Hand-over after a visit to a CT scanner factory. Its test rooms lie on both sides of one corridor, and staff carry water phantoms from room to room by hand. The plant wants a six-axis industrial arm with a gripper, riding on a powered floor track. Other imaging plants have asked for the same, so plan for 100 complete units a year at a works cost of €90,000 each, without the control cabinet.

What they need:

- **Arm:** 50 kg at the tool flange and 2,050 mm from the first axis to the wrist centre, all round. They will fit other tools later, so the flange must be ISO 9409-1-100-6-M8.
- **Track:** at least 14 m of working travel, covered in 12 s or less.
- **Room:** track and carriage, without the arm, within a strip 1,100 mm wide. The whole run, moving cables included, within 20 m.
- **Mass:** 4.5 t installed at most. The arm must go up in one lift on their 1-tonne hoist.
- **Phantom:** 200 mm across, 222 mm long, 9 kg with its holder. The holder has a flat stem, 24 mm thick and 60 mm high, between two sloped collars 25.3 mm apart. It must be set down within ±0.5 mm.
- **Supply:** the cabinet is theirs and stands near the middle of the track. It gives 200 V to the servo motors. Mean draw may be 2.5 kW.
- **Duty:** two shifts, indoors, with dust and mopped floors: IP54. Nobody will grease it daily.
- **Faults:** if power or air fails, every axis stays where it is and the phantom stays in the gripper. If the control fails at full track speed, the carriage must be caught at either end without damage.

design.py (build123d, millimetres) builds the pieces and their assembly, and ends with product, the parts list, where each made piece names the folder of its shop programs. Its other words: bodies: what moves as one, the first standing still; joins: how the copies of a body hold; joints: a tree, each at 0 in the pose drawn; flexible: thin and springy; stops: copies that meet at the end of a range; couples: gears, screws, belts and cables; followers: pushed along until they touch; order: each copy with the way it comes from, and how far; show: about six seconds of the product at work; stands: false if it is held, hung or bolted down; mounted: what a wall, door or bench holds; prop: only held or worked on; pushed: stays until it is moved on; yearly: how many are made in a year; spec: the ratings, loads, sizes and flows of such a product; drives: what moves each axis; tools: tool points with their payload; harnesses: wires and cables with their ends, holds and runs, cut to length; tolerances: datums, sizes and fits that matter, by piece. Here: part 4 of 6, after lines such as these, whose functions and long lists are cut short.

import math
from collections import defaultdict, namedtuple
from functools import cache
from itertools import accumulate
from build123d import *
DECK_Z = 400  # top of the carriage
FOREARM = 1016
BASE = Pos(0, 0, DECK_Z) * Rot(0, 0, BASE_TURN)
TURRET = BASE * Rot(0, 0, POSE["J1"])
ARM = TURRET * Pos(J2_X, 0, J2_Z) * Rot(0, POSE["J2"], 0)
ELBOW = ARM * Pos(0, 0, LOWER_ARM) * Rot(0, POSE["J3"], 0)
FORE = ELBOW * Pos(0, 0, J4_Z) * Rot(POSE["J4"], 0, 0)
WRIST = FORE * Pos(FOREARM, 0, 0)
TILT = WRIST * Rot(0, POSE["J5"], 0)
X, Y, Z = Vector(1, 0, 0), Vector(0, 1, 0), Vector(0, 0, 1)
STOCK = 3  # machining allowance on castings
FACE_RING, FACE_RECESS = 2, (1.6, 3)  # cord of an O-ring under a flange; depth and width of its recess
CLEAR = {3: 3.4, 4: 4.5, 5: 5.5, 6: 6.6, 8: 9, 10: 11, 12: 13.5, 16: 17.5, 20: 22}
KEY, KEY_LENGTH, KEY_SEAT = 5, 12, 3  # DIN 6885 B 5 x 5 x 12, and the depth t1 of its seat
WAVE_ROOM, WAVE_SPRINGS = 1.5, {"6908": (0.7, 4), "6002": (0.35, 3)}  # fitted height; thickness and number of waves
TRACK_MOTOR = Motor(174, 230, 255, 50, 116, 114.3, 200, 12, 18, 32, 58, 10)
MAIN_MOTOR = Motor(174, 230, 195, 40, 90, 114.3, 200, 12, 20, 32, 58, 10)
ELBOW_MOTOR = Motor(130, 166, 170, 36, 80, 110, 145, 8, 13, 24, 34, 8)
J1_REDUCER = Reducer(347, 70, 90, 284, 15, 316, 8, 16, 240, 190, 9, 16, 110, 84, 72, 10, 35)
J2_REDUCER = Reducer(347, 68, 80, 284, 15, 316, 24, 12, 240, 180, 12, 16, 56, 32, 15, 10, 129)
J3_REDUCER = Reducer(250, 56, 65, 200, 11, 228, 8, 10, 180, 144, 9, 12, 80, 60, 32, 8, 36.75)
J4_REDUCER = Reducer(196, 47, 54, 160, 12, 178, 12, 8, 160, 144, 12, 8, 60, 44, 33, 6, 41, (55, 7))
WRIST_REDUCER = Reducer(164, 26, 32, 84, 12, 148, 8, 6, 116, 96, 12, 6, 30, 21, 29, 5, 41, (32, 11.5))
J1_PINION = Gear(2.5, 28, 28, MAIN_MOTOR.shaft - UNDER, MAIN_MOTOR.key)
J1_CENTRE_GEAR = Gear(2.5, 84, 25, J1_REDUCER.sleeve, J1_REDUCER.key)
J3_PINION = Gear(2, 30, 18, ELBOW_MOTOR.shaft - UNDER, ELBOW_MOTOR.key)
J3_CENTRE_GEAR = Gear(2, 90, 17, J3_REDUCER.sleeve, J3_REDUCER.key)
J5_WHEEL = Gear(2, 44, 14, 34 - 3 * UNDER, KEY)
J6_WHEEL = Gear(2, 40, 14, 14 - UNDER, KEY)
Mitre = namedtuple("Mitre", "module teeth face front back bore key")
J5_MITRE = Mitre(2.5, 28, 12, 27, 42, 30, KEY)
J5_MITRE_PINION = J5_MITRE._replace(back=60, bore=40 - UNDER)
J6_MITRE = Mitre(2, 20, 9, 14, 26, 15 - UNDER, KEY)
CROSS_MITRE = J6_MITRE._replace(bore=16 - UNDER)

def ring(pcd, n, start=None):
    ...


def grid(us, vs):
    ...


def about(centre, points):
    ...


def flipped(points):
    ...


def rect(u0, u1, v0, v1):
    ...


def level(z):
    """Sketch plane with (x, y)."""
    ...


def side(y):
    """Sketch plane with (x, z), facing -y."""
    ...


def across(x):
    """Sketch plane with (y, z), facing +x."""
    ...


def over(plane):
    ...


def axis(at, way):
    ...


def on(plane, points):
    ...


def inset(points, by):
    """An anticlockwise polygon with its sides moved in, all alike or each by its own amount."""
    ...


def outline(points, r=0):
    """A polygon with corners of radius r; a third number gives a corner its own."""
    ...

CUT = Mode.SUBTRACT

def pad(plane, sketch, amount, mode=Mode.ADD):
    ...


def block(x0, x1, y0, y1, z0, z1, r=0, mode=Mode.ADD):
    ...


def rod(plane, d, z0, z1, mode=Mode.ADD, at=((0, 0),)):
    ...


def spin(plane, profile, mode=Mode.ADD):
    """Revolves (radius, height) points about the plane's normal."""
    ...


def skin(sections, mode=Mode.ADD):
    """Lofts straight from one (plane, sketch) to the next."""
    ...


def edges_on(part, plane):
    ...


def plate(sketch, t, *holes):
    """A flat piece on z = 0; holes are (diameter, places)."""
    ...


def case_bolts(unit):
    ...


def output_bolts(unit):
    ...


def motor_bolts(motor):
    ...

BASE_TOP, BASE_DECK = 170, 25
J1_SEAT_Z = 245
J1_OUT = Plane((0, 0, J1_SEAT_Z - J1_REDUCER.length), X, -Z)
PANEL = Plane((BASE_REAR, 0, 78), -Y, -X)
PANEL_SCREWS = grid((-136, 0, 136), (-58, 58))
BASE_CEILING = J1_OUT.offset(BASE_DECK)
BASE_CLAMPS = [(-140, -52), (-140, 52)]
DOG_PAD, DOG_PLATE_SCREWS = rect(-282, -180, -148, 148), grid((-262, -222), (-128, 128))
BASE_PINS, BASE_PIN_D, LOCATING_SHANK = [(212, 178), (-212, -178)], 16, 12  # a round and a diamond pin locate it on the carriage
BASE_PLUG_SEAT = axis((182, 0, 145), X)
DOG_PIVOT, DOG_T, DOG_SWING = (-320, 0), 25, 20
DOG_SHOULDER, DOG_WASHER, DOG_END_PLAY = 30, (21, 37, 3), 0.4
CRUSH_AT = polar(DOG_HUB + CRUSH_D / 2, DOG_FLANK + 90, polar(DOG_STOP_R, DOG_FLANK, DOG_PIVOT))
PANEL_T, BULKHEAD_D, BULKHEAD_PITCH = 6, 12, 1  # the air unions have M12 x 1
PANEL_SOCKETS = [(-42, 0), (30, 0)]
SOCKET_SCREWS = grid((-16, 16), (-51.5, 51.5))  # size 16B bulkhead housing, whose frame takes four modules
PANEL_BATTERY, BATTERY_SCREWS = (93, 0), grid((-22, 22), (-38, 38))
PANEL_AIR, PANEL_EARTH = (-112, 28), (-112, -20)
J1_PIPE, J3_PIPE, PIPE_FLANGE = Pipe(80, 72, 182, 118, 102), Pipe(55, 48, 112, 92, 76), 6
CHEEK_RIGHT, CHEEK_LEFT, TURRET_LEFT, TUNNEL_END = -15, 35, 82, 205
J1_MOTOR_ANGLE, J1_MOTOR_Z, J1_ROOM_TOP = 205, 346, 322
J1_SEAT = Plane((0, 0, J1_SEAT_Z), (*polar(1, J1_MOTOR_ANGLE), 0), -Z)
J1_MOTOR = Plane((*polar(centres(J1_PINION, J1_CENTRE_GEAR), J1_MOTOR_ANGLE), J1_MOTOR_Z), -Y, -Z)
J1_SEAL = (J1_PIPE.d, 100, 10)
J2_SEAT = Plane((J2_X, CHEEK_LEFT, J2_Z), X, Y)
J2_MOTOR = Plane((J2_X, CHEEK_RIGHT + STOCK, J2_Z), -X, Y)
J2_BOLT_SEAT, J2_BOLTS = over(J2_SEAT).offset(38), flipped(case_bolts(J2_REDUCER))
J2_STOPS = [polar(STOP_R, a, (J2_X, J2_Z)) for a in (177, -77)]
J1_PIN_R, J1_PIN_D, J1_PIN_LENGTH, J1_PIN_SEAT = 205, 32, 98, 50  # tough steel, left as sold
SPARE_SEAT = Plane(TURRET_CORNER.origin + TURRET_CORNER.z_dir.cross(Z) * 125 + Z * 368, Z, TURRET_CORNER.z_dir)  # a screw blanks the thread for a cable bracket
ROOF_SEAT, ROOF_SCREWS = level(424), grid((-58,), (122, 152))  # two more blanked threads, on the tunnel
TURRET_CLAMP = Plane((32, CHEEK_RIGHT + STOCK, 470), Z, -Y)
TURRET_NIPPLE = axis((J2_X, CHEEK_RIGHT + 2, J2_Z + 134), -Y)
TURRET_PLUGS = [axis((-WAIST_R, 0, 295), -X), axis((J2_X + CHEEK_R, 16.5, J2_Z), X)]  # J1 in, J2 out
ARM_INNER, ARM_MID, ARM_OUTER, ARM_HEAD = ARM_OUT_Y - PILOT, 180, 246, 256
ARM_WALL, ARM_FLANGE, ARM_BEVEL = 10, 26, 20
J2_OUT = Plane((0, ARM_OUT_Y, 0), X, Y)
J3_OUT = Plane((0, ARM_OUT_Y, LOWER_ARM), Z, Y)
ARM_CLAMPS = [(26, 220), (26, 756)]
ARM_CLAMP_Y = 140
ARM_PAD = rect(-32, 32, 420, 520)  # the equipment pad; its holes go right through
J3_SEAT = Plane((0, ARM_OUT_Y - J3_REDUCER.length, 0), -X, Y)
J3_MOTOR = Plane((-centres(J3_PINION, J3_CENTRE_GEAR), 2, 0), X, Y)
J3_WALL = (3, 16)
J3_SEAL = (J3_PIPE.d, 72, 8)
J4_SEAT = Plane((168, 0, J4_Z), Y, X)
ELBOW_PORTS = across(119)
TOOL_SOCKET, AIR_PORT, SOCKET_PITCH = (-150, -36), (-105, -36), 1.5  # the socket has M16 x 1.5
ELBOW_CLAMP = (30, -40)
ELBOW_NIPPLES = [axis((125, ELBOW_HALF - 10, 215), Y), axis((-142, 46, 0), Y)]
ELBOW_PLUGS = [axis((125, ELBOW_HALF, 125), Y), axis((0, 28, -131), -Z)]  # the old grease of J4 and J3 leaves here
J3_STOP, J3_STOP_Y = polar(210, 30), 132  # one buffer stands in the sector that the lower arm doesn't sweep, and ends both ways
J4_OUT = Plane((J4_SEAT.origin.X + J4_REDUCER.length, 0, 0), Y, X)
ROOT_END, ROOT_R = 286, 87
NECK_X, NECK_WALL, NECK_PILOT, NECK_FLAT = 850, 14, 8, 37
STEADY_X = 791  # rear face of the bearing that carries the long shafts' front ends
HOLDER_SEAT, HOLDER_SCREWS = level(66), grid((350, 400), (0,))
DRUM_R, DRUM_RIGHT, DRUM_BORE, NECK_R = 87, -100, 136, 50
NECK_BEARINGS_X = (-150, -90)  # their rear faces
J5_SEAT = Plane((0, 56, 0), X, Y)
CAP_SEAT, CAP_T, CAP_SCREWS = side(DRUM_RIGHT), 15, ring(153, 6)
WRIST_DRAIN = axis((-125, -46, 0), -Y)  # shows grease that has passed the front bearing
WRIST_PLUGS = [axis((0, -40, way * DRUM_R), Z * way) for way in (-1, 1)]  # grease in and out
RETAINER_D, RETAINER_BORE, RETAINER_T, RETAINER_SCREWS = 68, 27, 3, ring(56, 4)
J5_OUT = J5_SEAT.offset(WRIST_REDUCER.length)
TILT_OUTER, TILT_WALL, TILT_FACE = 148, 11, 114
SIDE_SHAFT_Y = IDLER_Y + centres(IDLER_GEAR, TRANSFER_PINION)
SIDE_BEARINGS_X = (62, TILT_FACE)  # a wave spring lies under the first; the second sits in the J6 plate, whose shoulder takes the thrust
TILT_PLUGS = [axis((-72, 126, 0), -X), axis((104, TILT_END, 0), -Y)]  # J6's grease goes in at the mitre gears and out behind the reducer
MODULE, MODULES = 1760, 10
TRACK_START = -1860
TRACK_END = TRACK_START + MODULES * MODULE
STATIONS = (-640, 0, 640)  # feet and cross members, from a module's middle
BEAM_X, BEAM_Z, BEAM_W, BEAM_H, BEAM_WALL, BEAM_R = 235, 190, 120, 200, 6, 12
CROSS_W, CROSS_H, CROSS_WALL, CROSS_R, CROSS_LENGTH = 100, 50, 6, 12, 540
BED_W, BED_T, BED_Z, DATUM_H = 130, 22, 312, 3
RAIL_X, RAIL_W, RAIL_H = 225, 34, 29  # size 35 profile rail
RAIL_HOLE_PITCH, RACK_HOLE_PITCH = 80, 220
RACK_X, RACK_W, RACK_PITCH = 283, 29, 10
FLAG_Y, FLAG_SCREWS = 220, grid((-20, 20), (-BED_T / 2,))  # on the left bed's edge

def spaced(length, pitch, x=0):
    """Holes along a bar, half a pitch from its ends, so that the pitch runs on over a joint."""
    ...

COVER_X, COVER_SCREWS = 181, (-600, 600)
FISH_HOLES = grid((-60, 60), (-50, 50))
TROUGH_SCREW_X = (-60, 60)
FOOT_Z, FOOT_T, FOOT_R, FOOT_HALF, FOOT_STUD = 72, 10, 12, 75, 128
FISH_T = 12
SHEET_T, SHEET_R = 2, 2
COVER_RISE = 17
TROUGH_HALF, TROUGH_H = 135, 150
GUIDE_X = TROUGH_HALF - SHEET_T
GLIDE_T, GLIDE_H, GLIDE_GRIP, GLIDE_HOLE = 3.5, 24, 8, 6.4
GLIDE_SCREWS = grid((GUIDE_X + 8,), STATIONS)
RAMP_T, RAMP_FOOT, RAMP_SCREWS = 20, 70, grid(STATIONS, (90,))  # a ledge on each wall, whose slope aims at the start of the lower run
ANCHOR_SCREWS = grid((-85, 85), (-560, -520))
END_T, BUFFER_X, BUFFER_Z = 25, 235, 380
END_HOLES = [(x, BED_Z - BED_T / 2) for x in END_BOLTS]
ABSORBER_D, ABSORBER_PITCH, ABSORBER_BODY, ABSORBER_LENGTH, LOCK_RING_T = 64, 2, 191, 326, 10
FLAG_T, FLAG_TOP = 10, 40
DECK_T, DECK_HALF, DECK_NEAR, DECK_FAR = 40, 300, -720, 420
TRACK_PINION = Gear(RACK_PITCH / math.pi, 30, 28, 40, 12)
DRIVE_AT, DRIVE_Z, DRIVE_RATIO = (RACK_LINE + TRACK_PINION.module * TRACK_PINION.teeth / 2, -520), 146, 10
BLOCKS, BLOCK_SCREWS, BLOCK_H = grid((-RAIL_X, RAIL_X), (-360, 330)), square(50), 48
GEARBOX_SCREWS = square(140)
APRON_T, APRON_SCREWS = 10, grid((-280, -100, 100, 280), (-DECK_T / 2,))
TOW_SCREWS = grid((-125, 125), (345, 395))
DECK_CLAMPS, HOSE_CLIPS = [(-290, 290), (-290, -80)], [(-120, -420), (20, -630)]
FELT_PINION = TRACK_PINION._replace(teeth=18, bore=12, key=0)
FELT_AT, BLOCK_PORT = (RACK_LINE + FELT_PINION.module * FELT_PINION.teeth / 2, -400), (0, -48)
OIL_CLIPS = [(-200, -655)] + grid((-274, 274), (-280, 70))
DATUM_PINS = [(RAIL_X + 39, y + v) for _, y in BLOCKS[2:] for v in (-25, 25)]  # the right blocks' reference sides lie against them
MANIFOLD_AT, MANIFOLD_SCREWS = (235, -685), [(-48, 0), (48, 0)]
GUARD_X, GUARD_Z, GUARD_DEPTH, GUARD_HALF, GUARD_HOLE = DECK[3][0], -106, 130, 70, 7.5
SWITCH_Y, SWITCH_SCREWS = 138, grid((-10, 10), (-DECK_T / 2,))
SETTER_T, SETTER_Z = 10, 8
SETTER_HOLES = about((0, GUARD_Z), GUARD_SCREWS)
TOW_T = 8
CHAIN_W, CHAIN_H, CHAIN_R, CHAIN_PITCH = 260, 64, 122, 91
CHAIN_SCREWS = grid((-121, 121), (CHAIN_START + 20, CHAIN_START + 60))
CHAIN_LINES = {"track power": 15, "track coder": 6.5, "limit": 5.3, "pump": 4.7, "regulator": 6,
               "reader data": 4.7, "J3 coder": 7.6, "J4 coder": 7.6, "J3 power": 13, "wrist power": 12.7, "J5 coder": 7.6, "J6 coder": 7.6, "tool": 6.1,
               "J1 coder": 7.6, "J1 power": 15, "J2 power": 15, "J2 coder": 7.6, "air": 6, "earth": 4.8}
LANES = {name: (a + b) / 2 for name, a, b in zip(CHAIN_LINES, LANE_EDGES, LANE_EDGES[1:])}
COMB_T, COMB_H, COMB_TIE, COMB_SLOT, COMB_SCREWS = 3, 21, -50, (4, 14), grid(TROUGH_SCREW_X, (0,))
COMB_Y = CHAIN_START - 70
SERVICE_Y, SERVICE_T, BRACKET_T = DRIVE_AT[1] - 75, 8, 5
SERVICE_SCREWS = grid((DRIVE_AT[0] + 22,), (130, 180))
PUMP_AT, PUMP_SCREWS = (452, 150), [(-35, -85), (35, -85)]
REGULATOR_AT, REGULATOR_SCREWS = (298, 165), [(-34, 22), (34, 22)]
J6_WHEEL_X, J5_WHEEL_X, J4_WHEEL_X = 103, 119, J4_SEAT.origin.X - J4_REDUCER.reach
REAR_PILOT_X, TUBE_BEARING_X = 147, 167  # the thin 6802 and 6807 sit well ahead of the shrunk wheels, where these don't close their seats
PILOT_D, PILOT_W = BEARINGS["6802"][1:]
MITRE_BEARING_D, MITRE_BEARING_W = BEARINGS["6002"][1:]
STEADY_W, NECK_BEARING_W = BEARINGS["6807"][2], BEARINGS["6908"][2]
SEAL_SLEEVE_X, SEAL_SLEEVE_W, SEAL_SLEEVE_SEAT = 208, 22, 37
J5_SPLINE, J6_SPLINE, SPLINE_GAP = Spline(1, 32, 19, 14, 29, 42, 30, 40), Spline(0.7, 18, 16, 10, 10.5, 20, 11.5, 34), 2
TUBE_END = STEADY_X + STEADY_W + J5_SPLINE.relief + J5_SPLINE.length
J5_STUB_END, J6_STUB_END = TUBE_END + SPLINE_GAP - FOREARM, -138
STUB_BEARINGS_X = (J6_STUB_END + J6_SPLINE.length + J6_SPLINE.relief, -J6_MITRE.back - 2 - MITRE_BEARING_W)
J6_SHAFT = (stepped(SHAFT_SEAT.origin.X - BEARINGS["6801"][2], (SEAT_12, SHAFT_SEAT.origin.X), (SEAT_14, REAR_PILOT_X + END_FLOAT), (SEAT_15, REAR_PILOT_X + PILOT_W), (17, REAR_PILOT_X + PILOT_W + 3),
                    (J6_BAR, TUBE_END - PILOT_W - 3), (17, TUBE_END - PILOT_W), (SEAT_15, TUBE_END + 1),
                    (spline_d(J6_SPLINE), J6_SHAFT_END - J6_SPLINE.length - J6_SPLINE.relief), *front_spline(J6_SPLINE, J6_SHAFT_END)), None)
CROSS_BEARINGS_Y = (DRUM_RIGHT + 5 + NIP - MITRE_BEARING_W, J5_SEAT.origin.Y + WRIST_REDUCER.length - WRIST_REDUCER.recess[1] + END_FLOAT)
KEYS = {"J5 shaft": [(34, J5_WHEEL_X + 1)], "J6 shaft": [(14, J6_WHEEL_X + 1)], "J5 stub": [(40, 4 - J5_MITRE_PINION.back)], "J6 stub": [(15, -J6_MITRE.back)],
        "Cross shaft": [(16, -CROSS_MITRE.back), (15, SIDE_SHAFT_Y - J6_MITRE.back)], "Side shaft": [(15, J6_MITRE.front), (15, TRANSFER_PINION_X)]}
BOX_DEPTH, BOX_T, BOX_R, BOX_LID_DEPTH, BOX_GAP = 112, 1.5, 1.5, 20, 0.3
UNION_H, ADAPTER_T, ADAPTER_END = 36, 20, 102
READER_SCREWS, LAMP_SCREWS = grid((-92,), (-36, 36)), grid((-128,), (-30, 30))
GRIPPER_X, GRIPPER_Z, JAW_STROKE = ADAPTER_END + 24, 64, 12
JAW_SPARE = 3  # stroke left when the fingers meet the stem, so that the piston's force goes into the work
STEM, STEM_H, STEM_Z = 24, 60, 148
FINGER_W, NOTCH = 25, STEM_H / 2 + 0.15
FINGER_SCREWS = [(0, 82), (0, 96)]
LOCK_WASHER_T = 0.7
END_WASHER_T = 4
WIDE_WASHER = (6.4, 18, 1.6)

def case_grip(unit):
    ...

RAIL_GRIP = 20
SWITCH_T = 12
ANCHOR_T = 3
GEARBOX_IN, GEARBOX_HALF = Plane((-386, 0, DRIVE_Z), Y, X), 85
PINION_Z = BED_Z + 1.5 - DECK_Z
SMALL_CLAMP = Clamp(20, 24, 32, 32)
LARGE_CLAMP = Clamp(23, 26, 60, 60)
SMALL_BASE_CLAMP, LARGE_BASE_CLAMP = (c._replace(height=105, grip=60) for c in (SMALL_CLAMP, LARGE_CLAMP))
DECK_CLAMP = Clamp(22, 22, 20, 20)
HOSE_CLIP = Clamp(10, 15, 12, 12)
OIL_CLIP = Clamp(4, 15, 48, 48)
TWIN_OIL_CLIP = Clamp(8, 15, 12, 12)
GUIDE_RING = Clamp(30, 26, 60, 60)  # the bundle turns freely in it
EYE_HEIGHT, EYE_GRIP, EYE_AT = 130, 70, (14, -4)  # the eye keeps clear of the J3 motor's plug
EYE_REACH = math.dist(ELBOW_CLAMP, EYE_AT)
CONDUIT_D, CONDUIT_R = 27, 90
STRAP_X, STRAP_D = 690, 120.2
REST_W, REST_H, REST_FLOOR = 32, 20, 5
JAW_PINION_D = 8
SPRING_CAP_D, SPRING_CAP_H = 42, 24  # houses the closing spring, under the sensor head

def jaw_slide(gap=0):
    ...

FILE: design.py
def make_gripper_sensor_head():
    with BuildPart() as p:
        block(ADAPTER_END + 1, ADAPTER_END + 47, -40, 40, -26, 6, 12)
        fillet(edges_on(p, level(-26)), 8)
        rod(level(6), SPRING_CAP_D, -SPRING_CAP_H, 0, CUT, [(GRIPPER_X, 0)])
    return p.part


def make_gripper_jaw():
    with BuildPart() as p:
        pad(Plane.XZ.offset(-38).shift_origin((-GRIPPER_X, 38, 0)), jaw_slide(), 26)
        block(-12, 12, 24, 38, GRIPPER_Z + 1, 104)
        block(JAW_PINION_D / 2 + 0.1, 10, -11, 12, GRIPPER_Z - 10, GRIPPER_Z - 5)  # its rack
        block(-10.2, 0.1 - JAW_PINION_D / 2, 12, 12 + 2 * JAW_SPARE, GRIPPER_Z - 10, GRIPPER_Z - 4.9, mode=CUT)
        rod(Plane.XZ, CLEAR[6], -38, -24, CUT, FINGER_SCREWS)
    return p.part


def make_code_reader():
    with BuildPart() as p:
        plate(outline(rect(-102, -82, -44, 44), 4), 5, (CLEAR[6], READER_SCREWS))
        block(-146, -66, -24, 24, 0, 40, 6)
    return p.part


def make_reader_lamp():
    with BuildPart() as p:
        plate(outline(rect(-138, -118, -38, 38), 4), 5, (CLEAR[6], LAMP_SCREWS))
        spin(axis((-152, 0, 20), X), [(0, 0), (20, 0), (20, 12), (17, 14), (17, 48), (0, 48)])
    return p.part


PHANTOM_X, PHANTOM_Z, PHANTOM_D, PHANTOM_LENGTH = 192, 214, 200, 222


def make_phantom_holder():
    collar = rect(-22, 22, STEM_Z - 28, STEM_Z + 28)
    with BuildPart() as p:
        pad(across(96), outline(rect(-STEM / 2, STEM / 2, STEM_Z - STEM_H / 2, STEM_Z + STEM_H / 2), 1), 50)
        rod(Plane.YZ, 18, 40, 96, at=[(0, STEM_Z)])
        for way in (-1, 1):  # the fingers close between two collars, whose 25 degree slopes find them from 3 mm aside
            face = GRIPPER_X + way * (FINGER_W + 0.3) / 2
            skin([(across(face + way * x), outline(inset(collar, less), 3)) for x, less in ((0, 6.5), (3, 0), (6, 0))])
        pad(across(144), outline(rect(-60, 60, 116, 350), 10), 20)
        rod(Plane.YZ, 22, 164, PHANTOM_X, at=about((0, PHANTOM_Z), ring(100, 3, 90)))
    return p.part


def make_phantom():
    with BuildPart() as p:
        spin(axis((PHANTOM_X, 0, PHANTOM_Z), X), [(0, 0), (PHANTOM_D / 2, 0, 4), (PHANTOM_D / 2, PHANTOM_LENGTH, 4), (0, PHANTOM_LENGTH)])
    return p.part


# ================================================================ where the copies stand, and in which order they go in
AT, BODIES, JOINS, JOINTS, COUPLES, ORDER = defaultdict(list), defaultdict(list), [], [], [], []
STEPS, SCREWS, MOTORS, CLAMPS, FACE_RINGS = [ORDER], {}, {}, {}, {}
SCREW_LENGTHS = (6, 8, 10, 12, 16, 20, 25, 30, 35, 40, 45, 50, 55, 60, 65, 70, 75, 80, 90)


def spot(frame, plane=Plane.XY, turn=0):
    return frame * plane.location * Rot(0, 0, turn)


def point(frame, *p):
    return (frame * Pos(*p)).position


def heading(frame, way=Z):
    return point(frame, way) - frame.position


def put(name, body, at):
    AT[name].append(at)
    BODIES[body].append(f"{name}-{len(AT[name])}")
    return BODIES[body][-1]


def step(copies, way=None, travel=0, **more):
    STEPS[-1].append({"put": [copies] if isinstance(copies, str) else copies, **({"from": way, "travel": travel} if way else {}), **more})
    return copies


def begin():
    STEPS.append([])


def finish(group, way=None, travel=0, **more):
    steps = STEPS.pop()
    STEPS[-1].append({"group": group, "steps": steps})
    step("@" + group, way, travel, **more)


def join(a, b, how="press"):
    JOINS.append([a, b, how])
    return a


# Screws are set with thread lock, which also seals the threads that open into a grease room.
# Reducer outputs, pipe flanges, the J6 plate, covers, hoods and the valve box's seams get liquid gasket, which isn't drawn
def screws(body, face, at, m, grip, thread, kind="Cap", travel=0, outward=0):
    """The longest stock screws that pass grip and go no deeper than thread; their heads bear on face. Under an overhang they come from outward."""
    length = max(n for n in SCREW_LENGTHS if n <= grip + thread)
    name = f"{kind} screw M{m}x{length}"
    SCREWS[name] = f"{'ISO4762' if kind == 'Cap' else 'ISO7380'} M{m}x{length}"
    copies = [put(name, body, face * Pos(*p)) for p in at]
    if outward:
        return [step(copy, path=[heading(face) * (length + 2 + STOCK), heading(face, Vector(p).normalized()) * outward]) for copy, p in zip(copies, at)]
    return step(copies, heading(face), travel or length + 2)


def cover(name, body, face, at, m, t, thread, travel=40, kind="Cap", sunk_by=0):
    """A piece that lies on face and is screwed to it."""
    copy = step(put(name, body, face), heading(face), travel)
    screws(body, face * Pos(0, 0, t), at, m, t, thread, kind, sunk_by and sunk_by + t + thread)
    return copy


FLIP = Rot(180, 0, 0)


def bolts(face, at, grip):
    """M6 screws with wide washers and nuts, on the track."""
    screws("track", face, at, 6, grip + WIDE_WASHER[2], 10)
    for name, depth in (("Wide washer", grip), ("Nut M6", grip + WIDE_WASHER[2])):
        step([put(name, "track", face * Pos(*p, -depth) * FLIP) for p in at], -heading(face), 14)


def left_cover(name, body, frame, y, at, m, t, thread, slide=0):
    """With slide, it is pushed down under a neighbour before it is laid on."""
    left, up = heading(frame, Y), heading(frame)
    step(put(name, body, spot(frame, side(y + t))), path=[left * 4, up * slide, left * 80] if slide else [left * 30])
    screws(body, spot(frame, over(side(y + t))), flipped(at), m, t, thread)


def turns(body, on_body, at, drive, ratio, between, unit=False):
    """A shaft on a hinge of its own that follows an axis."""
    JOINTS.append({"name": body, "type": "hinge", "on": on_body, "moves": body, "at": at.position, "axis": heading(at)})
    COUPLES.append({"follows": body, "drive": drive, "ratio": ratio, "between": between, **({"unit": True} if unit else {})})


def meshed(at, gear, place, mate):
    """Turns place so that the mate's teeth enter those of the gear; also gives the ratio of their speeds."""
    toward = heading(place) if isinstance(gear, Mitre) else place.position - at.position
    back = heading(at) if isinstance(gear, Mitre) else -toward
    angles = [math.degrees(math.atan2(v.dot(heading(f, Y)), v.dot(heading(f, X)))) for f, v in ((at, toward), (place, back))]
    ratio = math.copysign(gear.teeth / mate.teeth, heading(at).cross(toward).dot(heading(place).cross(back)))
    return place * Rot(0, 0, angles[1] - ratio * angles[0] - 180 / mate.teeth), ratio


def bearing(size, at, shaft, housing, way, travel):
    """shaft is (body, copy). The inner ring is pressed on; the outer one is a push fit in the body named as housing."""
    return step([join(put(f"Bearing {size} inner ring", shaft[0], at), shaft[1]), put(f"Bearing {size} outer ring", housing, at)], way, travel)


def reducer(name, unit, seat, case_body, out_body, out, in_body, turn):
    parts = step([put(f"{name} case", case_body, seat), put(f"{name} output", out_body, out * Pos(0, 0, -unit.length)), put(f"{name} input", in_body, turn),
                  put(f"{name} main bearing", case_body, seat)])
    step(put(f"O-ring {unit.spigot - 5}", case_body, seat), -heading(seat), unit.reach + 5)
    return parts


def case_screws(body, seat, unit, thread):
    screws(body, seat * Pos(0, 0, case_grip(unit)), case_bolts(unit), unit.m, case_grip(unit), thread)


def output_screws(body, out, unit, wall):
    screws(body, out * Pos(0, 0, wall), output_bolts(unit), unit.out_m, wall, 2 * unit.out_m - 1)


def face_ring(body, seat, d, travel):
    """The seat's z points into the metal."""
    FACE_RINGS[f"Flange O-ring {round(d)}"] = d
    step(put(f"Flange O-ring {round(d)}", body, seat * Pos(0, 0, FACE_RECESS[0] / 2)), -heading(seat), travel)


def end_washer(body, at):
    """Keeps a pinion on a shaft that points down."""
    cover("Shaft end washer", body, at, [(0, 0)], 8, END_WASHER_T, 12, 10)


def collar(length, body, at, way, travel, bore=15):
    step(put(f"Collar {bore}x{length}", body, at), way, travel)


def motor(joint, name, size, body, seat, rotor, pinion=None, travel=70):
    """A motor, with its pinion (piece, height on the shaft) shrunk on beforehand."""
    if size is not TRACK_MOTOR:
        face_ring(body, seat, size.spigot, travel)
    parts = [put(f"{name} stator", body, seat), put(f"{name} rotor", f"{joint} rotor", rotor)]
    parts += [put(f"{name} {part}", body, seat) for part in ("winding", "brake", "bearing", "pulse coder")]
    parts += [put(f"{name} bearing", body, seat * Pos(0, 0, 17 - size.body))]
    MOTORS[joint] = parts, seat, size
    if pinion:
        begin()
        step(parts)
        gear = step(join(put(pinion[0], f"{joint} rotor", rotor * Pos(0, 0, pinion[1])), parts[1]), heading(seat), size.reach)
        if size is MAIN_MOTOR:
            end_washer(f"{joint} rotor", rotor * Pos(0, 0, size.reach))
        finish(f"{joint} motor", -heading(seat), travel)
    else:
        step(parts, -heading(seat), travel)
    screws(body, seat * Pos(0, 0, -size.flange) * FLIP, motor_bolts(size), size.m, size.flange, {6: 11, 8: 12, 12: 17}[size.m], travel=travel)
    return gear if pinion else parts[1]


def clamp(label, name, size, body, at, thread=12):
    CLAMPS[label] = {"by": cover(name, body, at, [(0, 0)], 6, size.grip, thread, 20, sunk_by=size.height - size.grip), "at": point(at, 0, size.reach, size.height), "along": heading(at, X)}

def comb(label, body, at):
    copy = cover("Chain comb", body, at, COMB_SCREWS, 6, COMB_T, 9, 20, "Button")
    for name, x in LANES.items():
        CLAMPS[f"{name} {label}"] = {"tie": copy, "at": point(at, x, COMB_TIE, COMB_H + CHAIN_LINES[name] / 2), "along": Y}


def stop_buffer(body, at):
    return cover("Stop buffer", body, at, [(0, 0)], 16, 10, 30, 15)


def earth_screw(body, at):
    step(put("Earth lock washer", body, at), heading(at), 10)
    return screws(body, at * Pos(0, 0, LOCK_WASHER_T), [(0, 0)], 6, LOCK_WASHER_T, 10)[0]


def nipple(body, at):
    step(put("Grease nipple", body, at), heading(at), 12)


def plugs(body, frame, planes):
    """Flush, and set with sealant; a nipple takes the place of an inlet's plug while the grease is changed."""
    for at in (spot(frame, plane) for plane in planes):
        step(put("Grease plug", body, at * Pos(0, 0, -1.5)), heading(at), 12)


def bulkhead(name, nut, body, at, wall, *opening):
    """In a box, the nut comes in through the opening."""
    copy, *_ = step([put(part, body, at) for part in ["Gland insert"] * (name == "Cable gland") + [name]], heading(at), 30)
    step(put(nut, body, at * Pos(0, 0, -wall) * FLIP), path=[heading(at) * -22, *opening])
    return copy


# ---------------------------------------------------------------- track
RAMP_MODULE = MODULES // 2 - 1
for k in range(MODULES):
    middle = Pos(0, TRACK_START + (k + 0.5) * MODULE, 0)
    halves = [middle, middle * Rot(0, 0, 180)]
    begin()
    crosses = step([put("Cross member", "track", middle * Pos(0, y, BEAM_Z - (BEAM_H + CROSS_H) / 2)) for y in STATIONS])
    beams = step([put("Track beam", "track", half * Pos(BEAM_X, 0, BEAM_Z)) for half in halves], Z, 50)
    JOINS += [[cross, beam, "weld"] for cross in crosses for beam in beams]  # MAG fillet welds throughout
    step([join(put("Rail bed", "track", half * Pos(BEAM_X, 0, BED_Z)), beam, "weld") for half, beam in zip(halves, beams)], Z, 50)
    for half, beam in zip(halves, beams):
        for way in (-1, 1):
            inside = spot(half, Plane((BEAM_X + BEAM_W / 2 - BEAM_WALL, way * (MODULE / 2 - FISH_HOLES[-1][0]), BEAM_Z), Y, -X))
            step(join(put("Nut strip", "track", inside), beam, "weld"), heading(half, Y * way), 90)
        step([join(put("Track foot", "track", half * Pos(BEAM_X + BEAM_W / 2, y, FOOT_Z)), beam, "weld") for y in STATIONS], heading(half, X), 50)
    studs = [half * Pos(BEAM_X + BEAM_W / 2 + FOOT_STUD, y, 0) for half in halves for y in STATIONS]
    step([put("Lock nut M20", "track", at * Pos(0, 0, FOOT_Z) * FLIP) for at in studs], -Z, 30)  # the lower nut carries and levels
    step([put("Levelling foot", "track", at) for at in studs], -Z, 135)
    step([put("Lock nut M20", "track", at * Pos(0, 0, FOOT_Z + FOOT_T)) for at in studs], Z, 240)
    finish(f"module {k + 1}", Z, 350)
    for way in (1, -1) if k else ():
        face = spot(middle, Plane((way * (BEAM_X + BEAM_W / 2), -MODULE / 2, BEAM_Z), Y, X * way))
        step(put("Fishplate", "track", face), X * way, 40)
        screws("track", face * Pos(0, 0, FISH_T), FISH_HOLES, 12, FISH_T + BEAM_WALL, FISH_T)
    if k == RAMP_MODULE - 1:
        TRACK_EARTH = middle * Pos(TROUGH_SCREW_X[1], STATIONS[-1], BEAM_Z - BEAM_H / 2)
        TRACK_EARTH_SCREW = earth_screw("track", TRACK_EARTH)
    floor, top = middle * Pos(0, 0, BEAM_Z - BEAM_H / 2), middle * Pos(0, 0, BED_Z + DATUM_H)
    if k < RAMP_MODULE:
        begin()
        sheet = step(put("Track cover", "track", top))
        for roof in [top * Pos(0, 0, COVER_RISE) * Rot(0, 0, turn) for turn in (0, 180) if k]:
            step([join(put("Clinch nut M5", "track", roof * Pos(*at, -SHEET_T) * FLIP), sheet) for at in GLIDE_SCREWS], -Z, 25)
            step(put("Glide bar", "track", roof), Z, 20)
            screws("track", roof * Pos(0, 0, GLIDE_GRIP), GLIDE_SCREWS, 5, GLIDE_GRIP, 8)
        finish(f"cover {k + 1}", Z, 40)
        screws("track", top * Pos(0, 0, SHEET_T), grid((-COVER_X, COVER_X), COVER_SCREWS), 6, SHEET_T, 8, "Button")
    else:
        first = k == RAMP_MODULE + 1
        begin()
        step(put("Chain trough", "track", floor))
        for way in (-1, 1) if k == RAMP_MODULE else ():
            step(put("Chain ramp", "track", spot(floor, across(way * (GUIDE_X - RAMP_T / 2) - RAMP_T / 2))), Z, TROUGH_H)
            bolts(spot(floor, Plane((way * TROUGH_HALF, 0, 0), Y * way, X * way)), RAMP_SCREWS, SHEET_T + RAMP_T)
        if first:
            step(put("Chain anchor", "track", floor * Pos(0, 0, SHEET_T)), Z, TROUGH_H)
            bolts(floor * Pos(0, 0, SHEET_T + ANCHOR_T), ANCHOR_SCREWS, SHEET_T + ANCHOR_T)
        finish(f"trough {k + 1}", Z, 300)
        screws("track", floor * Pos(0, 0, SHEET_T), grid(TROUGH_SCREW_X, STATIONS[first:]), 6, SHEET_T, 8, "Button")
        if first:
            comb("fixed", "track", floor * Pos(0, STATIONS[0], SHEET_T))

# Rails and rack bridge the modules' joints, and end in half lengths.
LENGTHS = [("", TRACK_START + k * MODULE, MODULE) for k in range(1, MODULES)] + [(" end", y, MODULE // 2) for y in (TRACK_START + MODULE / 4, TRACK_END - MODULE / 4)]
for kind, y, length in LENGTHS:
    for name, x, pitch in (("Rail", -RAIL_X, RAIL_HOLE_PITCH), ("Rail", RAIL_X, RAIL_HOLE_PITCH), ("Rack", RACK_X, RACK_HOLE_PITCH)):
        step(put(name + kind, "track", Pos(x, y, BED_Z)), Z, 50)
        screws("track", Pos(x, y, BED_Z + RAIL_GRIP), spaced(length, pitch), 8, RAIL_GRIP, 15)
for y, way in ((TRACK_START + MODULE / 2, -1), (TRACK_END - MODULE / 2, 1)):
    flag = Plane((-BEAM_X - BED_W / 2 - FLAG_T, y + FLAG_Y, BED_Z), -Y, -X).location
    step(put("Limit flag", "track", flag * (Rot(0, 180, 0) if way > 0 else Pos(0, 0, -FLAG_T))), -X, 30)
    screws("track", flag, FLAG_SCREWS, 10, FLAG_T, 15)

# ---------------------------------------------------------------- carriage
DECK_AT = Pos(0, 0, DECK_Z)
BUFFER_D, BUFFER_LENGTH = 50, 45  # they strike the absorbers
# The absorbers' rear ends. At the far end the bodies stand inside the plates, which leaves the chain's bend its room.
ABSORBERS_Y = (TRACK_START + LOCK_RING_T - ABSORBER_BODY, TRACK_END + END_T + LOCK_RING_T)
# The travel is from absorber to absorber; in work the controller keeps short of the limit flags.
TRAVEL = (ABSORBERS_Y[0] + ABSORBER_LENGTH - (DECK_NEAR - APRON_T - BUFFER_LENGTH), ABSORBERS_Y[1] - ABSORBER_LENGTH - DECK_FAR - BUFFER_LENGTH)
for y in sorted({y for _, y in BLOCKS}, reverse=True):
    step([put("Rail block", "carriage", Pos(x, y, BED_Z)) for x in (-RAIL_X, RAIL_X)], -Y, y - TRACK_START + 80)
begin()
step(put("Carriage", "carriage", DECK_AT))
step([join(put("Datum pin", "carriage", DECK_AT * Pos(*at, -DECK_T - 8)), "Carriage-1") for at in DATUM_PINS], -Z, 25)
PIN_LINE = Rot(0, 0, math.degrees(math.atan2(*BASE_PINS[0][::-1])))
step([join(put(name, "carriage", BASE * Pos(*at) * PIN_LINE), "Carriage-1") for name, at in zip(("Locating pin", "Diamond pin"), BASE_PINS)], Z, 25)
felt = DECK_AT * Pos(*FELT_AT) * Rot(0, 0, 180)
step([put("Felt axle", "carriage", felt), put("Felt pinion", "felt pinion", felt * Pos(0, 0, PINION_Z))], -Z, 20)
finish("deck", Z, 60)
cover("Limit switch", "carriage", spot(DECK_AT, Plane((-DECK_HALF, SWITCH_Y, 0), -Y, -X)), SWITCH_SCREWS, 5, SWITCH_T, 9)
screws("carriage", DECK_AT * Pos(0, 0, -10), [p for c in BLOCKS for p in about(c, BLOCK_SCREWS)], 8, DECK_T - 10, 11)
cover("Apron", "carriage", spot(DECK_AT, side(DECK_NEAR)), APRON_SCREWS, 10, APRON_T, 17)
for x in (-BUFFER_X, BUFFER_X):
    cover("Track buffer", "carriage", axis((x, DECK_NEAR - APRON_T, BUFFER_Z), -Y).location, [(0, 0)], 10, 10, APRON_T + 17)
    cover("Track buffer", "carriage", axis((x, DECK_FAR, BUFFER_Z), Y).location, [(0, 0)], 10, 10, 17)
    cover("End stop", "track", Plane((x, TRACK_START, 0), X, -Y).location, END_HOLES, 12, END_T, 22)
    far = Plane((x, TRACK_END, 0), -X, Y).location
    cover("End stop", "track", far, END_HOLES, 12, END_T, 22)
    for rear, face, way in zip(ABSORBERS_Y, (TRACK_START, TRACK_END), (Y, -Y)):
        step(put("Shock absorber", "track", Plane((x, rear, BUFFER_Z), X, way).location), -way, ABSORBER_LENGTH + 10)
        for along, side_way in ((0, way), (-END_T - LOCK_RING_T, -way)):
            step(put("Lock ring", "track", Plane((x, face, BUFFER_Z), X, way).offset(along).location), side_way, ABSORBER_LENGTH)
clamp("oil front", "Twin oil clip", TWIN_OIL_CLIP, "carriage", DECK_AT * Pos(*OIL_CLIPS[0]) * Rot(0, 0, -35))
for k, (x, y) in enumerate(OIL_CLIPS[1:]):
    clamp(f"oil {k + 1}", "Oil clip", OIL_CLIP, "carriage", DECK_AT * Pos(x, y) * Rot(0, 0, math.copysign(90, x)))
MANIFOLD = DECK_AT * Pos(*MANIFOLD_AT)
cover("Oil manifold", "carriage", MANIFOLD, MANIFOLD_SCREWS, 6, 20, 12)

gearbox = DECK_AT * Pos(*DRIVE_AT)
pinion = gearbox * Rot(0, 0, 180)
begin()
parts = step([put("Gearbox housing", "carriage", gearbox), put("Gearbox output", "track pinion", pinion), put("Gearbox input", "track rotor", spot(gearbox, GEARBOX_IN))])
step(join(put("Track pinion", "track pinion", pinion * Pos(0, 0, PINION_Z)), parts[1]), -Z, 40)
end_washer("track pinion", pinion * Pos(0, 0, PINION_Z) * FLIP)
finish("track gearbox", Z, 125)
screws("carriage", gearbox * Pos(0, 0, 15), GEARBOX_SCREWS, 12, 15, 22)
join(motor("track", "Track motor", TRACK_MOTOR, "carriage", spot(gearbox, GEARBOX_IN), spot(gearbox, GEARBOX_IN)), parts[2])
guard = DECK_AT * Pos(GUARD_X + BOX_T, DRIVE_AT[1], GUARD_Z)
step(put("Pinion guard", "carriage", guard), X, GUARD_DEPTH + 10)
setter = spot(DECK_AT * Pos(GUARD_X + BOX_T, DRIVE_AT[1], 0), Plane.YZ)
step(put("Mesh setter", "carriage", setter), X, 20)
screws("carriage", setter * Pos(0, 0, SETTER_T), SETTER_HOLES, 6, SETTER_T + BOX_T, 14)
begin()
step(put("Cap screw M8x30", "carriage", spot(gearbox, across(GEARBOX_HALF + 30)) * Pos(0, SETTER_Z)))
step(put("Nut M8", "carriage", setter * Pos(0, SETTER_Z, SETTER_T)), -X, 30)
finish("setting screw", X, 25)
PINION_RATE = 360 / (RACK_PITCH * TRACK_PINION.teeth)  # degrees a millimetre
turns("track pinion", "carriage", pinion, "track", PINION_RATE, ["Track pinion-1", "Rack-1"], True)
turns("felt pinion", "carriage", felt * Pos(0, 0, PINION_Z + FELT_PINION.width / 2), "track", 360 / (RACK_PITCH * FELT_PINION.teeth), ["Felt pinion-1", "Rack-1"], True)
turns("track rotor", "carriage", spot(gearbox, GEARBOX_IN), "track pinion", DRIVE_RATIO, [parts[2], parts[1]], True)

service = spot(DECK_AT, side(SERVICE_Y))
cover("Service plate", "carriage", service, SERVICE_SCREWS, 8, SERVICE_T, 15)
REGULATOR, PUMP = (service * Pos(*at, SERVICE_T) for at in (REGULATOR_AT, PUMP_AT))
for names, at, holes in ((("Air regulator", "Pressure gauge"), REGULATOR, REGULATOR_SCREWS), (("Oil pump", "Oil tank", "Pump valve"), PUMP, PUMP_SCREWS)):
    step([put(name, "carriage", at) for name in names], -Y, 150)
    screws("carriage", at * Pos(0, 0, BRACKET_T), holes, 6, BRACKET_T, SERVICE_T)

step(put("Energy chain", "carriage", Pos(0, 0, DECK_Z - CHAIN_H / 2 - CHAIN_R)), Z, 400)
begin()
step(put("Tow plate", "carriage", DECK_AT))
comb("moving", "carriage", DECK_AT * Pos(0, COMB_Y, 0) * FLIP)
finish("tow plate", Z, 100)
screws("carriage", DECK_AT * Pos(0, 0, TOW_T), TOW_SCREWS + CHAIN_SCREWS, 8, TOW_T, 14)
for k, at in enumerate(DECK_CLAMPS):
    clamp(f"deck {k + 1}", "Deck clamp", DECK_CLAMP, "carriage", DECK_AT * Pos(*at) * Rot(0, 0, 90))
for k, (at, turn) in enumerate(zip(HOSE_CLIPS, (-60, -20))):
    clamp(f"clip {k + 1}", "Hose clip", HOSE_CLIP, "carriage", DECK_AT * Pos(*at) * Rot(0, 0, turn))

# ---------------------------------------------------------------- J1, built from below on the upturned turret
# The arm is finished and wired on a stand that leaves the base open from below, and then hoisted onto the carriage.
seat, out = spot(TURRET, J1_SEAT), spot(BASE, J1_OUT)
begin()
step(put("Turret", "turret", TURRET))
step(join(put("J1 stop pin", "turret", TURRET * Pos(J1_PIN_R, 0, J1_SEAT_Z + J1_PIN_SEAT - J1_PIN_LENGTH)), "Turret-1"), -Z, J1_PIN_SEAT + 10)
step(join(put("J1 oil seal", "turret", spot(TURRET, over(level(J1_ROOM_TOP + 1 + J1_SEAL[2])))), "Turret-1"), -Z, 110)
begin()
parts = reducer("J1 reducer", J1_REDUCER, seat, "turret", "carriage", out, "J1 input", seat)
wheel = step(join(put("J1 centre gear", "J1 input", seat * Pos(0, 0, -J1_REDUCER.reach)), parts[2]), Z, 40)
finish("J1 reducer", -Z, 100)
case_screws("turret", seat, J1_REDUCER, 26)
step(put("J1 cable pipe", "carriage", out * FLIP), -Z, J1_PIPE.length + 10)
screws("carriage", out * Pos(0, 0, PIPE_FLANGE), ring(J1_PIPE.pcd, 4), 5, PIPE_FLANGE, 9)
step(put("Base", "carriage", BASE), -Z, 60)
plugs("carriage", BASE, [BASE_PLUG_SEAT])
output_screws("carriage", out, J1_REDUCER, BASE_DECK)
clamp("base A", "Small base clamp", SMALL_BASE_CLAMP, "carriage", spot(BASE, BASE_CEILING) * Pos(*BASE_CLAMPS[0]))
clamp("base B", "Large base clamp", LARGE_BASE_CLAMP, "carriage", spot(BASE, BASE_CEILING) * Pos(*BASE_CLAMPS[1]) * Rot(0, 0, 180))
panel = spot(BASE, PANEL)
PANEL_FACE = panel * Pos(0, 0, PANEL_T)
begin()
step(put("Connector plate", "carriage", panel))
for at in PANEL_SOCKETS:
    cover("Base socket", "carriage", PANEL_FACE * Pos(*at), SOCKET_SCREWS, 4, 4, PANEL_T - 1)
cover("Battery box", "carriage", PANEL_FACE * Pos(*PANEL_BATTERY), BATTERY_SCREWS, 4, 4, PANEL_T, 70)
bulkhead("Air union", "Union nut", "carriage", PANEL_FACE * Pos(*PANEL_AIR), PANEL_T)
EARTH_SCREW = earth_screw("carriage", PANEL_FACE * Pos(*PANEL_EARTH))
finish("connector plate", heading(panel), 80)
screws("carriage", PANEL_FACE, PANEL_SCREWS, 6, PANEL_T, 10)
step(put("Dog plate", "carriage", BASE * Pos(0, 0, BASE_TOP)), Z, 40)
DOG = BASE * Pos(*DOG_PIVOT, BASE_TOP + DOG_T)
CRUSH_RINGS = step([put("Crush ring", "carriage", BASE * Pos(0, 0, BASE_TOP + 1.5 * DOG_T) * turn * Pos(*CRUSH_AT, -DOG_T / 2)) for turn in (FLIP, Rot())], Z, 15)
screws("carriage", BASE * Pos(0, 0, BASE_TOP + 2 * DOG_T), DOG_PLATE_SCREWS, 16, 2 * DOG_T, 25, outward=120)
step(put("Dog washer", "carriage", DOG), Z, 30)
step(put("Stop dog", "dog", DOG * Pos(0, 0, DOG_WASHER[2])), -heading(DOG, X), 160)
step(put("Dog pivot", "carriage", DOG), Z, 50)
turns("J1 input", "turret", seat, "J1", J1_REDUCER.ratio, [parts[2], parts[1]], True)
rotor, ratio = meshed(seat, J1_CENTRE_GEAR, spot(TURRET, J1_MOTOR), J1_PINION)
gear = motor("J1", "Main motor", MAIN_MOTOR, "turret", spot(TURRET, J1_MOTOR), rotor, ("J1 pinion", 28), 460)
turns("J1 rotor", "turret", rotor, "J1 input", ratio, [gear, wheel])

# ---------------------------------------------------------------- J2 and the lower arm
seat, out = spot(TURRET, J2_SEAT), spot(ARM, J2_OUT)
LEFT = heading(TURRET, Y)
begin()
parts = reducer("J2 reducer", J2_REDUCER, seat, "turret", "lower arm", out, "J2 rotor", seat)
finish("J2 reducer", LEFT, 220)
screws("turret", spot(TURRET, J2_BOLT_SEAT), J2_BOLTS, 12, 38, 24)
join(motor("J2", "Main motor", MAIN_MOTOR, "turret", spot(TURRET, J2_MOTOR), spot(TURRET, J2_MOTOR, 180), travel=260), parts[2])
turns("J2 rotor", "turret", seat, "J2", J2_REDUCER.ratio, [parts[2], parts[1]], True)
clamp("turret", "Small cable clamp", SMALL_CLAMP, "turret", spot(TURRET, TURRET_CLAMP))
nipple("turret", spot(TURRET, TURRET_NIPPLE))
plugs("turret", TURRET, TURRET_PLUGS)
screws("turret", spot(TURRET, SPARE_SEAT), [(0, 0)], 8, 0, 12)
screws("turret", spot(TURRET, ROOF_SEAT), ROOF_SCREWS, 6, 0, 10)
for x, z in J2_STOPS:
    stop_buffer("turret", spot(TURRET, axis((x, TURRET_LEFT, z), Y)))
step(put("Lower arm", "lower arm", ARM), LEFT, 130)
output_screws("lower arm", out, J2_REDUCER, ARM_FLANGE)
for y, way in ((ARM_OUTER - 2, 1), (ARM_INNER + 5, -1)):  # close the holes by which the arm was held on the mill
    step([join(put("Sealing plug", "lower arm", spot(ARM, axis((x, y, z), -Y * way))), "Lower arm-1") for x, z in inset(ARM_PAD, 12)], LEFT * way, 15)
for label, name, size, (x, z) in zip(("arm low", "arm high"), ("Large cable clamp", "Guide ring"), (LARGE_CLAMP, GUIDE_RING), ARM_CLAMPS):
    clamp(label, name, size, "lower arm", spot(ARM, Plane((x, ARM_CLAMP_Y, z), -Z, Y)))

# ---------------------------------------------------------------- J3 and the elbow
seat, out = spot(ELBOW, J3_SEAT), spot(ARM, J3_OUT)
begin()
step(put("Elbow housing", "elbow", ELBOW))
step(join(put("J3 oil seal", "elbow", spot(ELBOW, axis((0, J3_WALL[1] - 1 - J3_SEAL[2], 0), Y))), "Elbow housing-1"), LEFT, 120)
begin()
parts = reducer("J3 reducer", J3_REDUCER, seat, "elbow", "lower arm", out, "J3 input", seat)
wheel = step(join(put("J3 centre gear", "J3 input", seat * Pos(0, 0, -J3_REDUCER.reach)), parts[2]), -LEFT, 30)
finish("J3 reducer", LEFT, 110)
case_screws("elbow", seat, J3_REDUCER, 20)
step(put("J3 cable pipe", "lower arm", out * FLIP), LEFT, J3_PIPE.length + 10)
screws("lower arm", out * Pos(0, 0, PIPE_FLANGE), ring(J3_PIPE.pcd, 4), 5, PIPE_FLANGE, 9)
stop_buffer("elbow", spot(ELBOW, axis((J3_STOP[0], J3_STOP_Y, J3_STOP[1]), Y)))
finish("elbow", -LEFT, 60)
output_screws("lower arm", out, J3_REDUCER, ARM_FLANGE - 4)
turns("J3 input", "elbow", seat, "J3", J3_REDUCER.ratio, [parts[2], parts[1]], True)
rotor, ratio = meshed(seat, J3_CENTRE_GEAR, spot(ELBOW, J3_MOTOR), J3_PINION)
gear = motor("J3", "Elbow motor", ELBOW_MOTOR, "elbow", spot(ELBOW, J3_MOTOR), rotor, ("J3 pinion", 15.5), 270)
turns("J3 rotor", "elbow", rotor, "J3 input", ratio, [gear, wheel])
eye = spot(ELBOW, Plane(on(side(J3_WALL[0] + 1), [ELBOW_CLAMP])[0], (EYE_AT[0] - ELBOW_CLAMP[0], 0, EYE_AT[1] - ELBOW_CLAMP[1]), -Y))
CLAMPS["elbow"] = {"by": cover("Cable eye", "elbow", eye, [(0, 0)], 6, EYE_GRIP, 11, 230, sunk_by=EYE_HEIGHT - EYE_GRIP), "at": point(eye, EYE_REACH, 0, EYE_HEIGHT - 7), "along": -LEFT}
for at in ELBOW_NIPPLES:
    nipple("elbow", spot(ELBOW, at))
plugs("elbow", ELBOW, ELBOW_PLUGS)
for name, at in (("Tool socket", TOOL_SOCKET), ("Air union", AIR_PORT)):
    step(put(name, "elbow", spot(ELBOW, ELBOW_PORTS) * Pos(*at)), heading(ELBOW, X), 30)

# ---------------------------------------------------------------- the wrist's shafts, J4 and the forearm
AHEAD, LINE = heading(FORE, X), spot(FORE, Plane.YZ)


def key(shaft, body, at, which=0):
    d, z = KEYS[shaft][which]
    step(join(put("Key", body, at * Pos(d / 2 - KEY_SEAT, 0, z)), shaft + "-1"), heading(at, X), 8)


bearing("6801", LINE * Pos(0, 0, J6_SHAFT[0][0][1]), ("J6 shaft", "J6 shaft-1"), "elbow", AHEAD, 100)
begin()
step(put("J6 shaft", "J6 shaft", LINE))
step(put("J5 shaft", "J5 shaft", LINE), AHEAD, FOREARM)
step(join(put("Seal sleeve", "J5 shaft", LINE * Pos(0, 0, SEAL_SLEEVE_X)), "J5 shaft-1", "glue"), -AHEAD, 150)  # retaining compound, which also seals under it
for x, way in ((REAR_PILOT_X, -AHEAD), (TUBE_END - PILOT_W, AHEAD)):
    bearing("6802", LINE * Pos(0, 0, x), ("J6 shaft", "J6 shaft-1"), "J5 shaft", way, 70)
bearing("6807", LINE * Pos(0, 0, TUBE_BEARING_X), ("J5 shaft", "J5 shaft-1"), "J4 input", -AHEAD, 90)
for joint, x, wheel, ring_x in (("J5", J5_WHEEL_X, J5_WHEEL, TUBE_BEARING_X), ("J6", J6_WHEEL_X, J6_WHEEL, REAR_PILOT_X)):
    collar(ring_x - x - wheel.width, f"{joint} shaft", LINE * Pos(0, 0, x + wheel.width), -AHEAD, 85, round(wheel.bore))
    key(f"{joint} shaft", f"{joint} shaft", LINE)
    step(join(put(f"{joint} wheel", f"{joint} shaft", LINE * Pos(0, 0, x)), f"{joint} shaft-1"), -AHEAD, 55)
finish("wrist shafts", AHEAD, 100)
seat, out = spot(ELBOW, J4_SEAT), spot(FORE, J4_OUT)
begin()
parts = reducer("J4 reducer", J4_REDUCER, seat, "elbow", "forearm", out, "J4 input", seat)
step(join(put("J4 wheel", "J4 input", seat * Pos(0, 0, -J4_REDUCER.reach)), parts[2]), -AHEAD, 30)
finish("J4 reducer", AHEAD, 900)
case_screws("elbow", seat, J4_REDUCER, 13)
step(join(put("J4 oil seal", "forearm", out * FLIP), parts[1]), AHEAD, 700)
turns("J4 input", "elbow", seat, "J4", -J4_REDUCER.ratio, [parts[2], parts[1]], True)
step(put("Forearm", "forearm", FORE), AHEAD, 700)
output_screws("forearm", out, J4_REDUCER, ROOT_END - J4_OUT.origin.X)
bearing("6807", LINE * Pos(0, 0, STEADY_X), ("J5 shaft", "J5 shaft-1"), "forearm", AHEAD, 100)
cover("Conduit rest", "forearm", spot(FORE, HOLDER_SEAT), HOLDER_SCREWS, 6, REST_FLOOR, 7, kind="Button", sunk_by=REST_H - REST_FLOOR)
strap = step(join(put("Conduit strap", "forearm", FORE * Pos(STRAP_X, 0, 0)), "Forearm-1", "clamp"), AHEAD, NECK_X - STRAP_X + 50)
CLAMPS["strap"] = {"by": strap, "at": point(FORE, STRAP_X, 0, CONDUIT_R), "along": AHEAD}

# ---------------------------------------------------------------- the wrist is built and set on the bench; the mitre gears go in through the drum's open side
SIDEWAYS = heading(WRIST, Y)
STUBS = LINE * Pos(0, 0, FOREARM)
REARWARD = STUBS * FLIP
begin()
step(put("Wrist body", "forearm", WRIST))
plugs("forearm", WRIST, WRIST_PLUGS + [WRIST_DRAIN])
step(put("Neck wave spring", "forearm", STUBS * Pos(0, 0, NECK_BEARINGS_X[1] + NECK_BEARING_W)), -AHEAD, 100)
begin()
step(put("J5 stub", "J5 shaft", STUBS))
step(put("J6 stub", "J6 shaft", STUBS), AHEAD, 130)
for size, inner_x, outer_x, way in zip(("6802", "6002"), STUB_BEARINGS_X, NECK_BEARINGS_X, (-AHEAD, AHEAD)):
    bearing(size, STUBS * Pos(0, 0, inner_x), ("J6 shaft", "J6 stub-1"), "J5 shaft", way, 90)
    bearing("6908", STUBS * Pos(0, 0, outer_x), ("J5 shaft", "J5 stub-1"), "forearm", way, 90)
collar(2, "J6 shaft", STUBS * Pos(0, 0, -J6_MITRE.back - 2), AHEAD, 20)
step(put("Mitre spacer", "J5 shaft", REARWARD * Pos(0, 0, J5_MITRE_PINION.back)), AHEAD, 60)
for joint, spline, x in (("J6", J6_SPLINE, J6_STUB_END), ("J5", J5_SPLINE, J5_STUB_END)):  # the muffs are set with retaining compound
    key(f"{joint} stub", f"{joint} shaft", STUBS)
    step(join(put(f"{joint} muff", f"{joint} shaft", STUBS * Pos(0, 0, x - (SPLINE_GAP + spline.muff_length) / 2)), f"{joint} stub-1", "glue"), -AHEAD, 70)
finish("stubs", -AHEAD, 170)
step(join(put("Neck sleeve", "forearm", STUBS), "Wrist body-1"), -AHEAD, 70)
for joint, name, ahead in (("J5", "J5 mitre pinion", 50), ("J6", "J6 mitre gear", 16)):
    step(join(put(name, f"{joint} shaft", REARWARD), f"{joint} stub-1"), path=[AHEAD * ahead, SIDEWAYS * -160])
seat, out = spot(WRIST, J5_SEAT), spot(TILT, J5_OUT)
mitre, J5_TURN = meshed(REARWARD, J5_MITRE, spot(WRIST, Plane((0, 0, 0), X, Y)), J5_MITRE)
begin()
parts = reducer("Wrist reducer", WRIST_REDUCER, seat, "forearm", "tilt", out, "J5 input", mitre * Pos(0, 0, J5_SEAT.origin.Y))
step(join(put("J5 mitre gear", "J5 input", mitre), parts[2]), -SIDEWAYS, 30)
finish("J5 reducer", SIDEWAYS, 50)
case_screws("forearm", seat, WRIST_REDUCER, 12)
turns("J5 input", "forearm", seat, "J5", -WRIST_REDUCER.ratio, [parts[2], parts[1]], True)
turns("J5 shaft", "forearm", STUBS * Pos(0, 0, NECK_BEARINGS_X[1]), "J5 input", -J5_TURN, ["J5 mitre pinion-1", "J5 mitre gear-1"])

# ---------------------------------------------------------------- J6: cross shaft, side shaft, three transfer gears, reducer
mitre, FIRST_TURN = meshed(REARWARD, J6_MITRE, spot(WRIST, Plane.XZ), J6_MITRE)
CROSS = mitre * FLIP
face_ring("forearm", spot(WRIST, over(CAP_SEAT)), DRUM_BORE, 10)
begin()
step(put("Cross shaft", "cross shaft", CROSS))
key("Cross shaft", "cross shaft", CROSS, 0)
step(join(put("Cross mitre gear", "cross shaft", mitre), "Cross shaft-1"), SIDEWAYS, 135)
retainer = spot(WRIST, over(side(CROSS_BEARINGS_Y[0] + MITRE_BEARING_W)))
step(put("Bearing retainer", "forearm", retainer), -SIDEWAYS, 20)
bearing("6002", CROSS * Pos(0, 0, CROSS_BEARINGS_Y[0]), ("cross shaft", "Cross shaft-1"), "forearm", -SIDEWAYS, 20)
cover("Wide washer", "cross shaft", CROSS * Pos(0, 0, CROSS_BEARINGS_Y[0]) * FLIP, [(0, 0)], 6, WIDE_WASHER[2], 11, 10, "Button")
step(put("Wrist cap", "forearm", spot(WRIST, CAP_SEAT)), -SIDEWAYS, 20)
screws("forearm", retainer * Pos(0, 0, RETAINER_T), RETAINER_SCREWS, 4, RETAINER_T, 7)
finish("cross shaft", -SIDEWAYS, 215)
screws("forearm", spot(WRIST, CAP_SEAT.offset(CAP_T - 5)), CAP_SCREWS, 5, CAP_T - 5, 10)
collar(round(CROSS_BEARINGS_Y[1]) + J6_MITRE.front, "cross shaft", CROSS * Pos(0, 0, -J6_MITRE.front), SIDEWAYS, 120, round(CROSS_MITRE.bore))
bearing("6002", CROSS * Pos(0, 0, CROSS_BEARINGS_Y[1]), ("cross shaft", "Cross shaft-1"), "tilt", SIDEWAYS, 30)
collar(2, "cross shaft", CROSS * Pos(0, 0, J5_OUT.origin.Y - 2), SIDEWAYS, 20)
key("Cross shaft", "cross shaft", CROSS, 1)
mitre = CROSS * Pos(0, 0, SIDE_SHAFT_Y) * FLIP
step(join(put("J6 mitre gear", "cross shaft", mitre), "Cross shaft-1"), SIDEWAYS, 25)
step(put("Tilt housing", "tilt", TILT), SIDEWAYS, 160)
output_screws("tilt", out, WRIST_REDUCER, TILT_WALL)
plugs("tilt", TILT, TILT_PLUGS)
DOWN = heading(TILT, X)
SIDE, SECOND_TURN = meshed(mitre, J6_MITRE, spot(TILT, Plane((0, SIDE_SHAFT_Y, 0), Y, X)), J6_MITRE)
step(put("Side wave spring", "tilt", SIDE * Pos(0, 0, SIDE_BEARINGS_X[0] - WAVE_ROOM)), DOWN, 60)
begin()
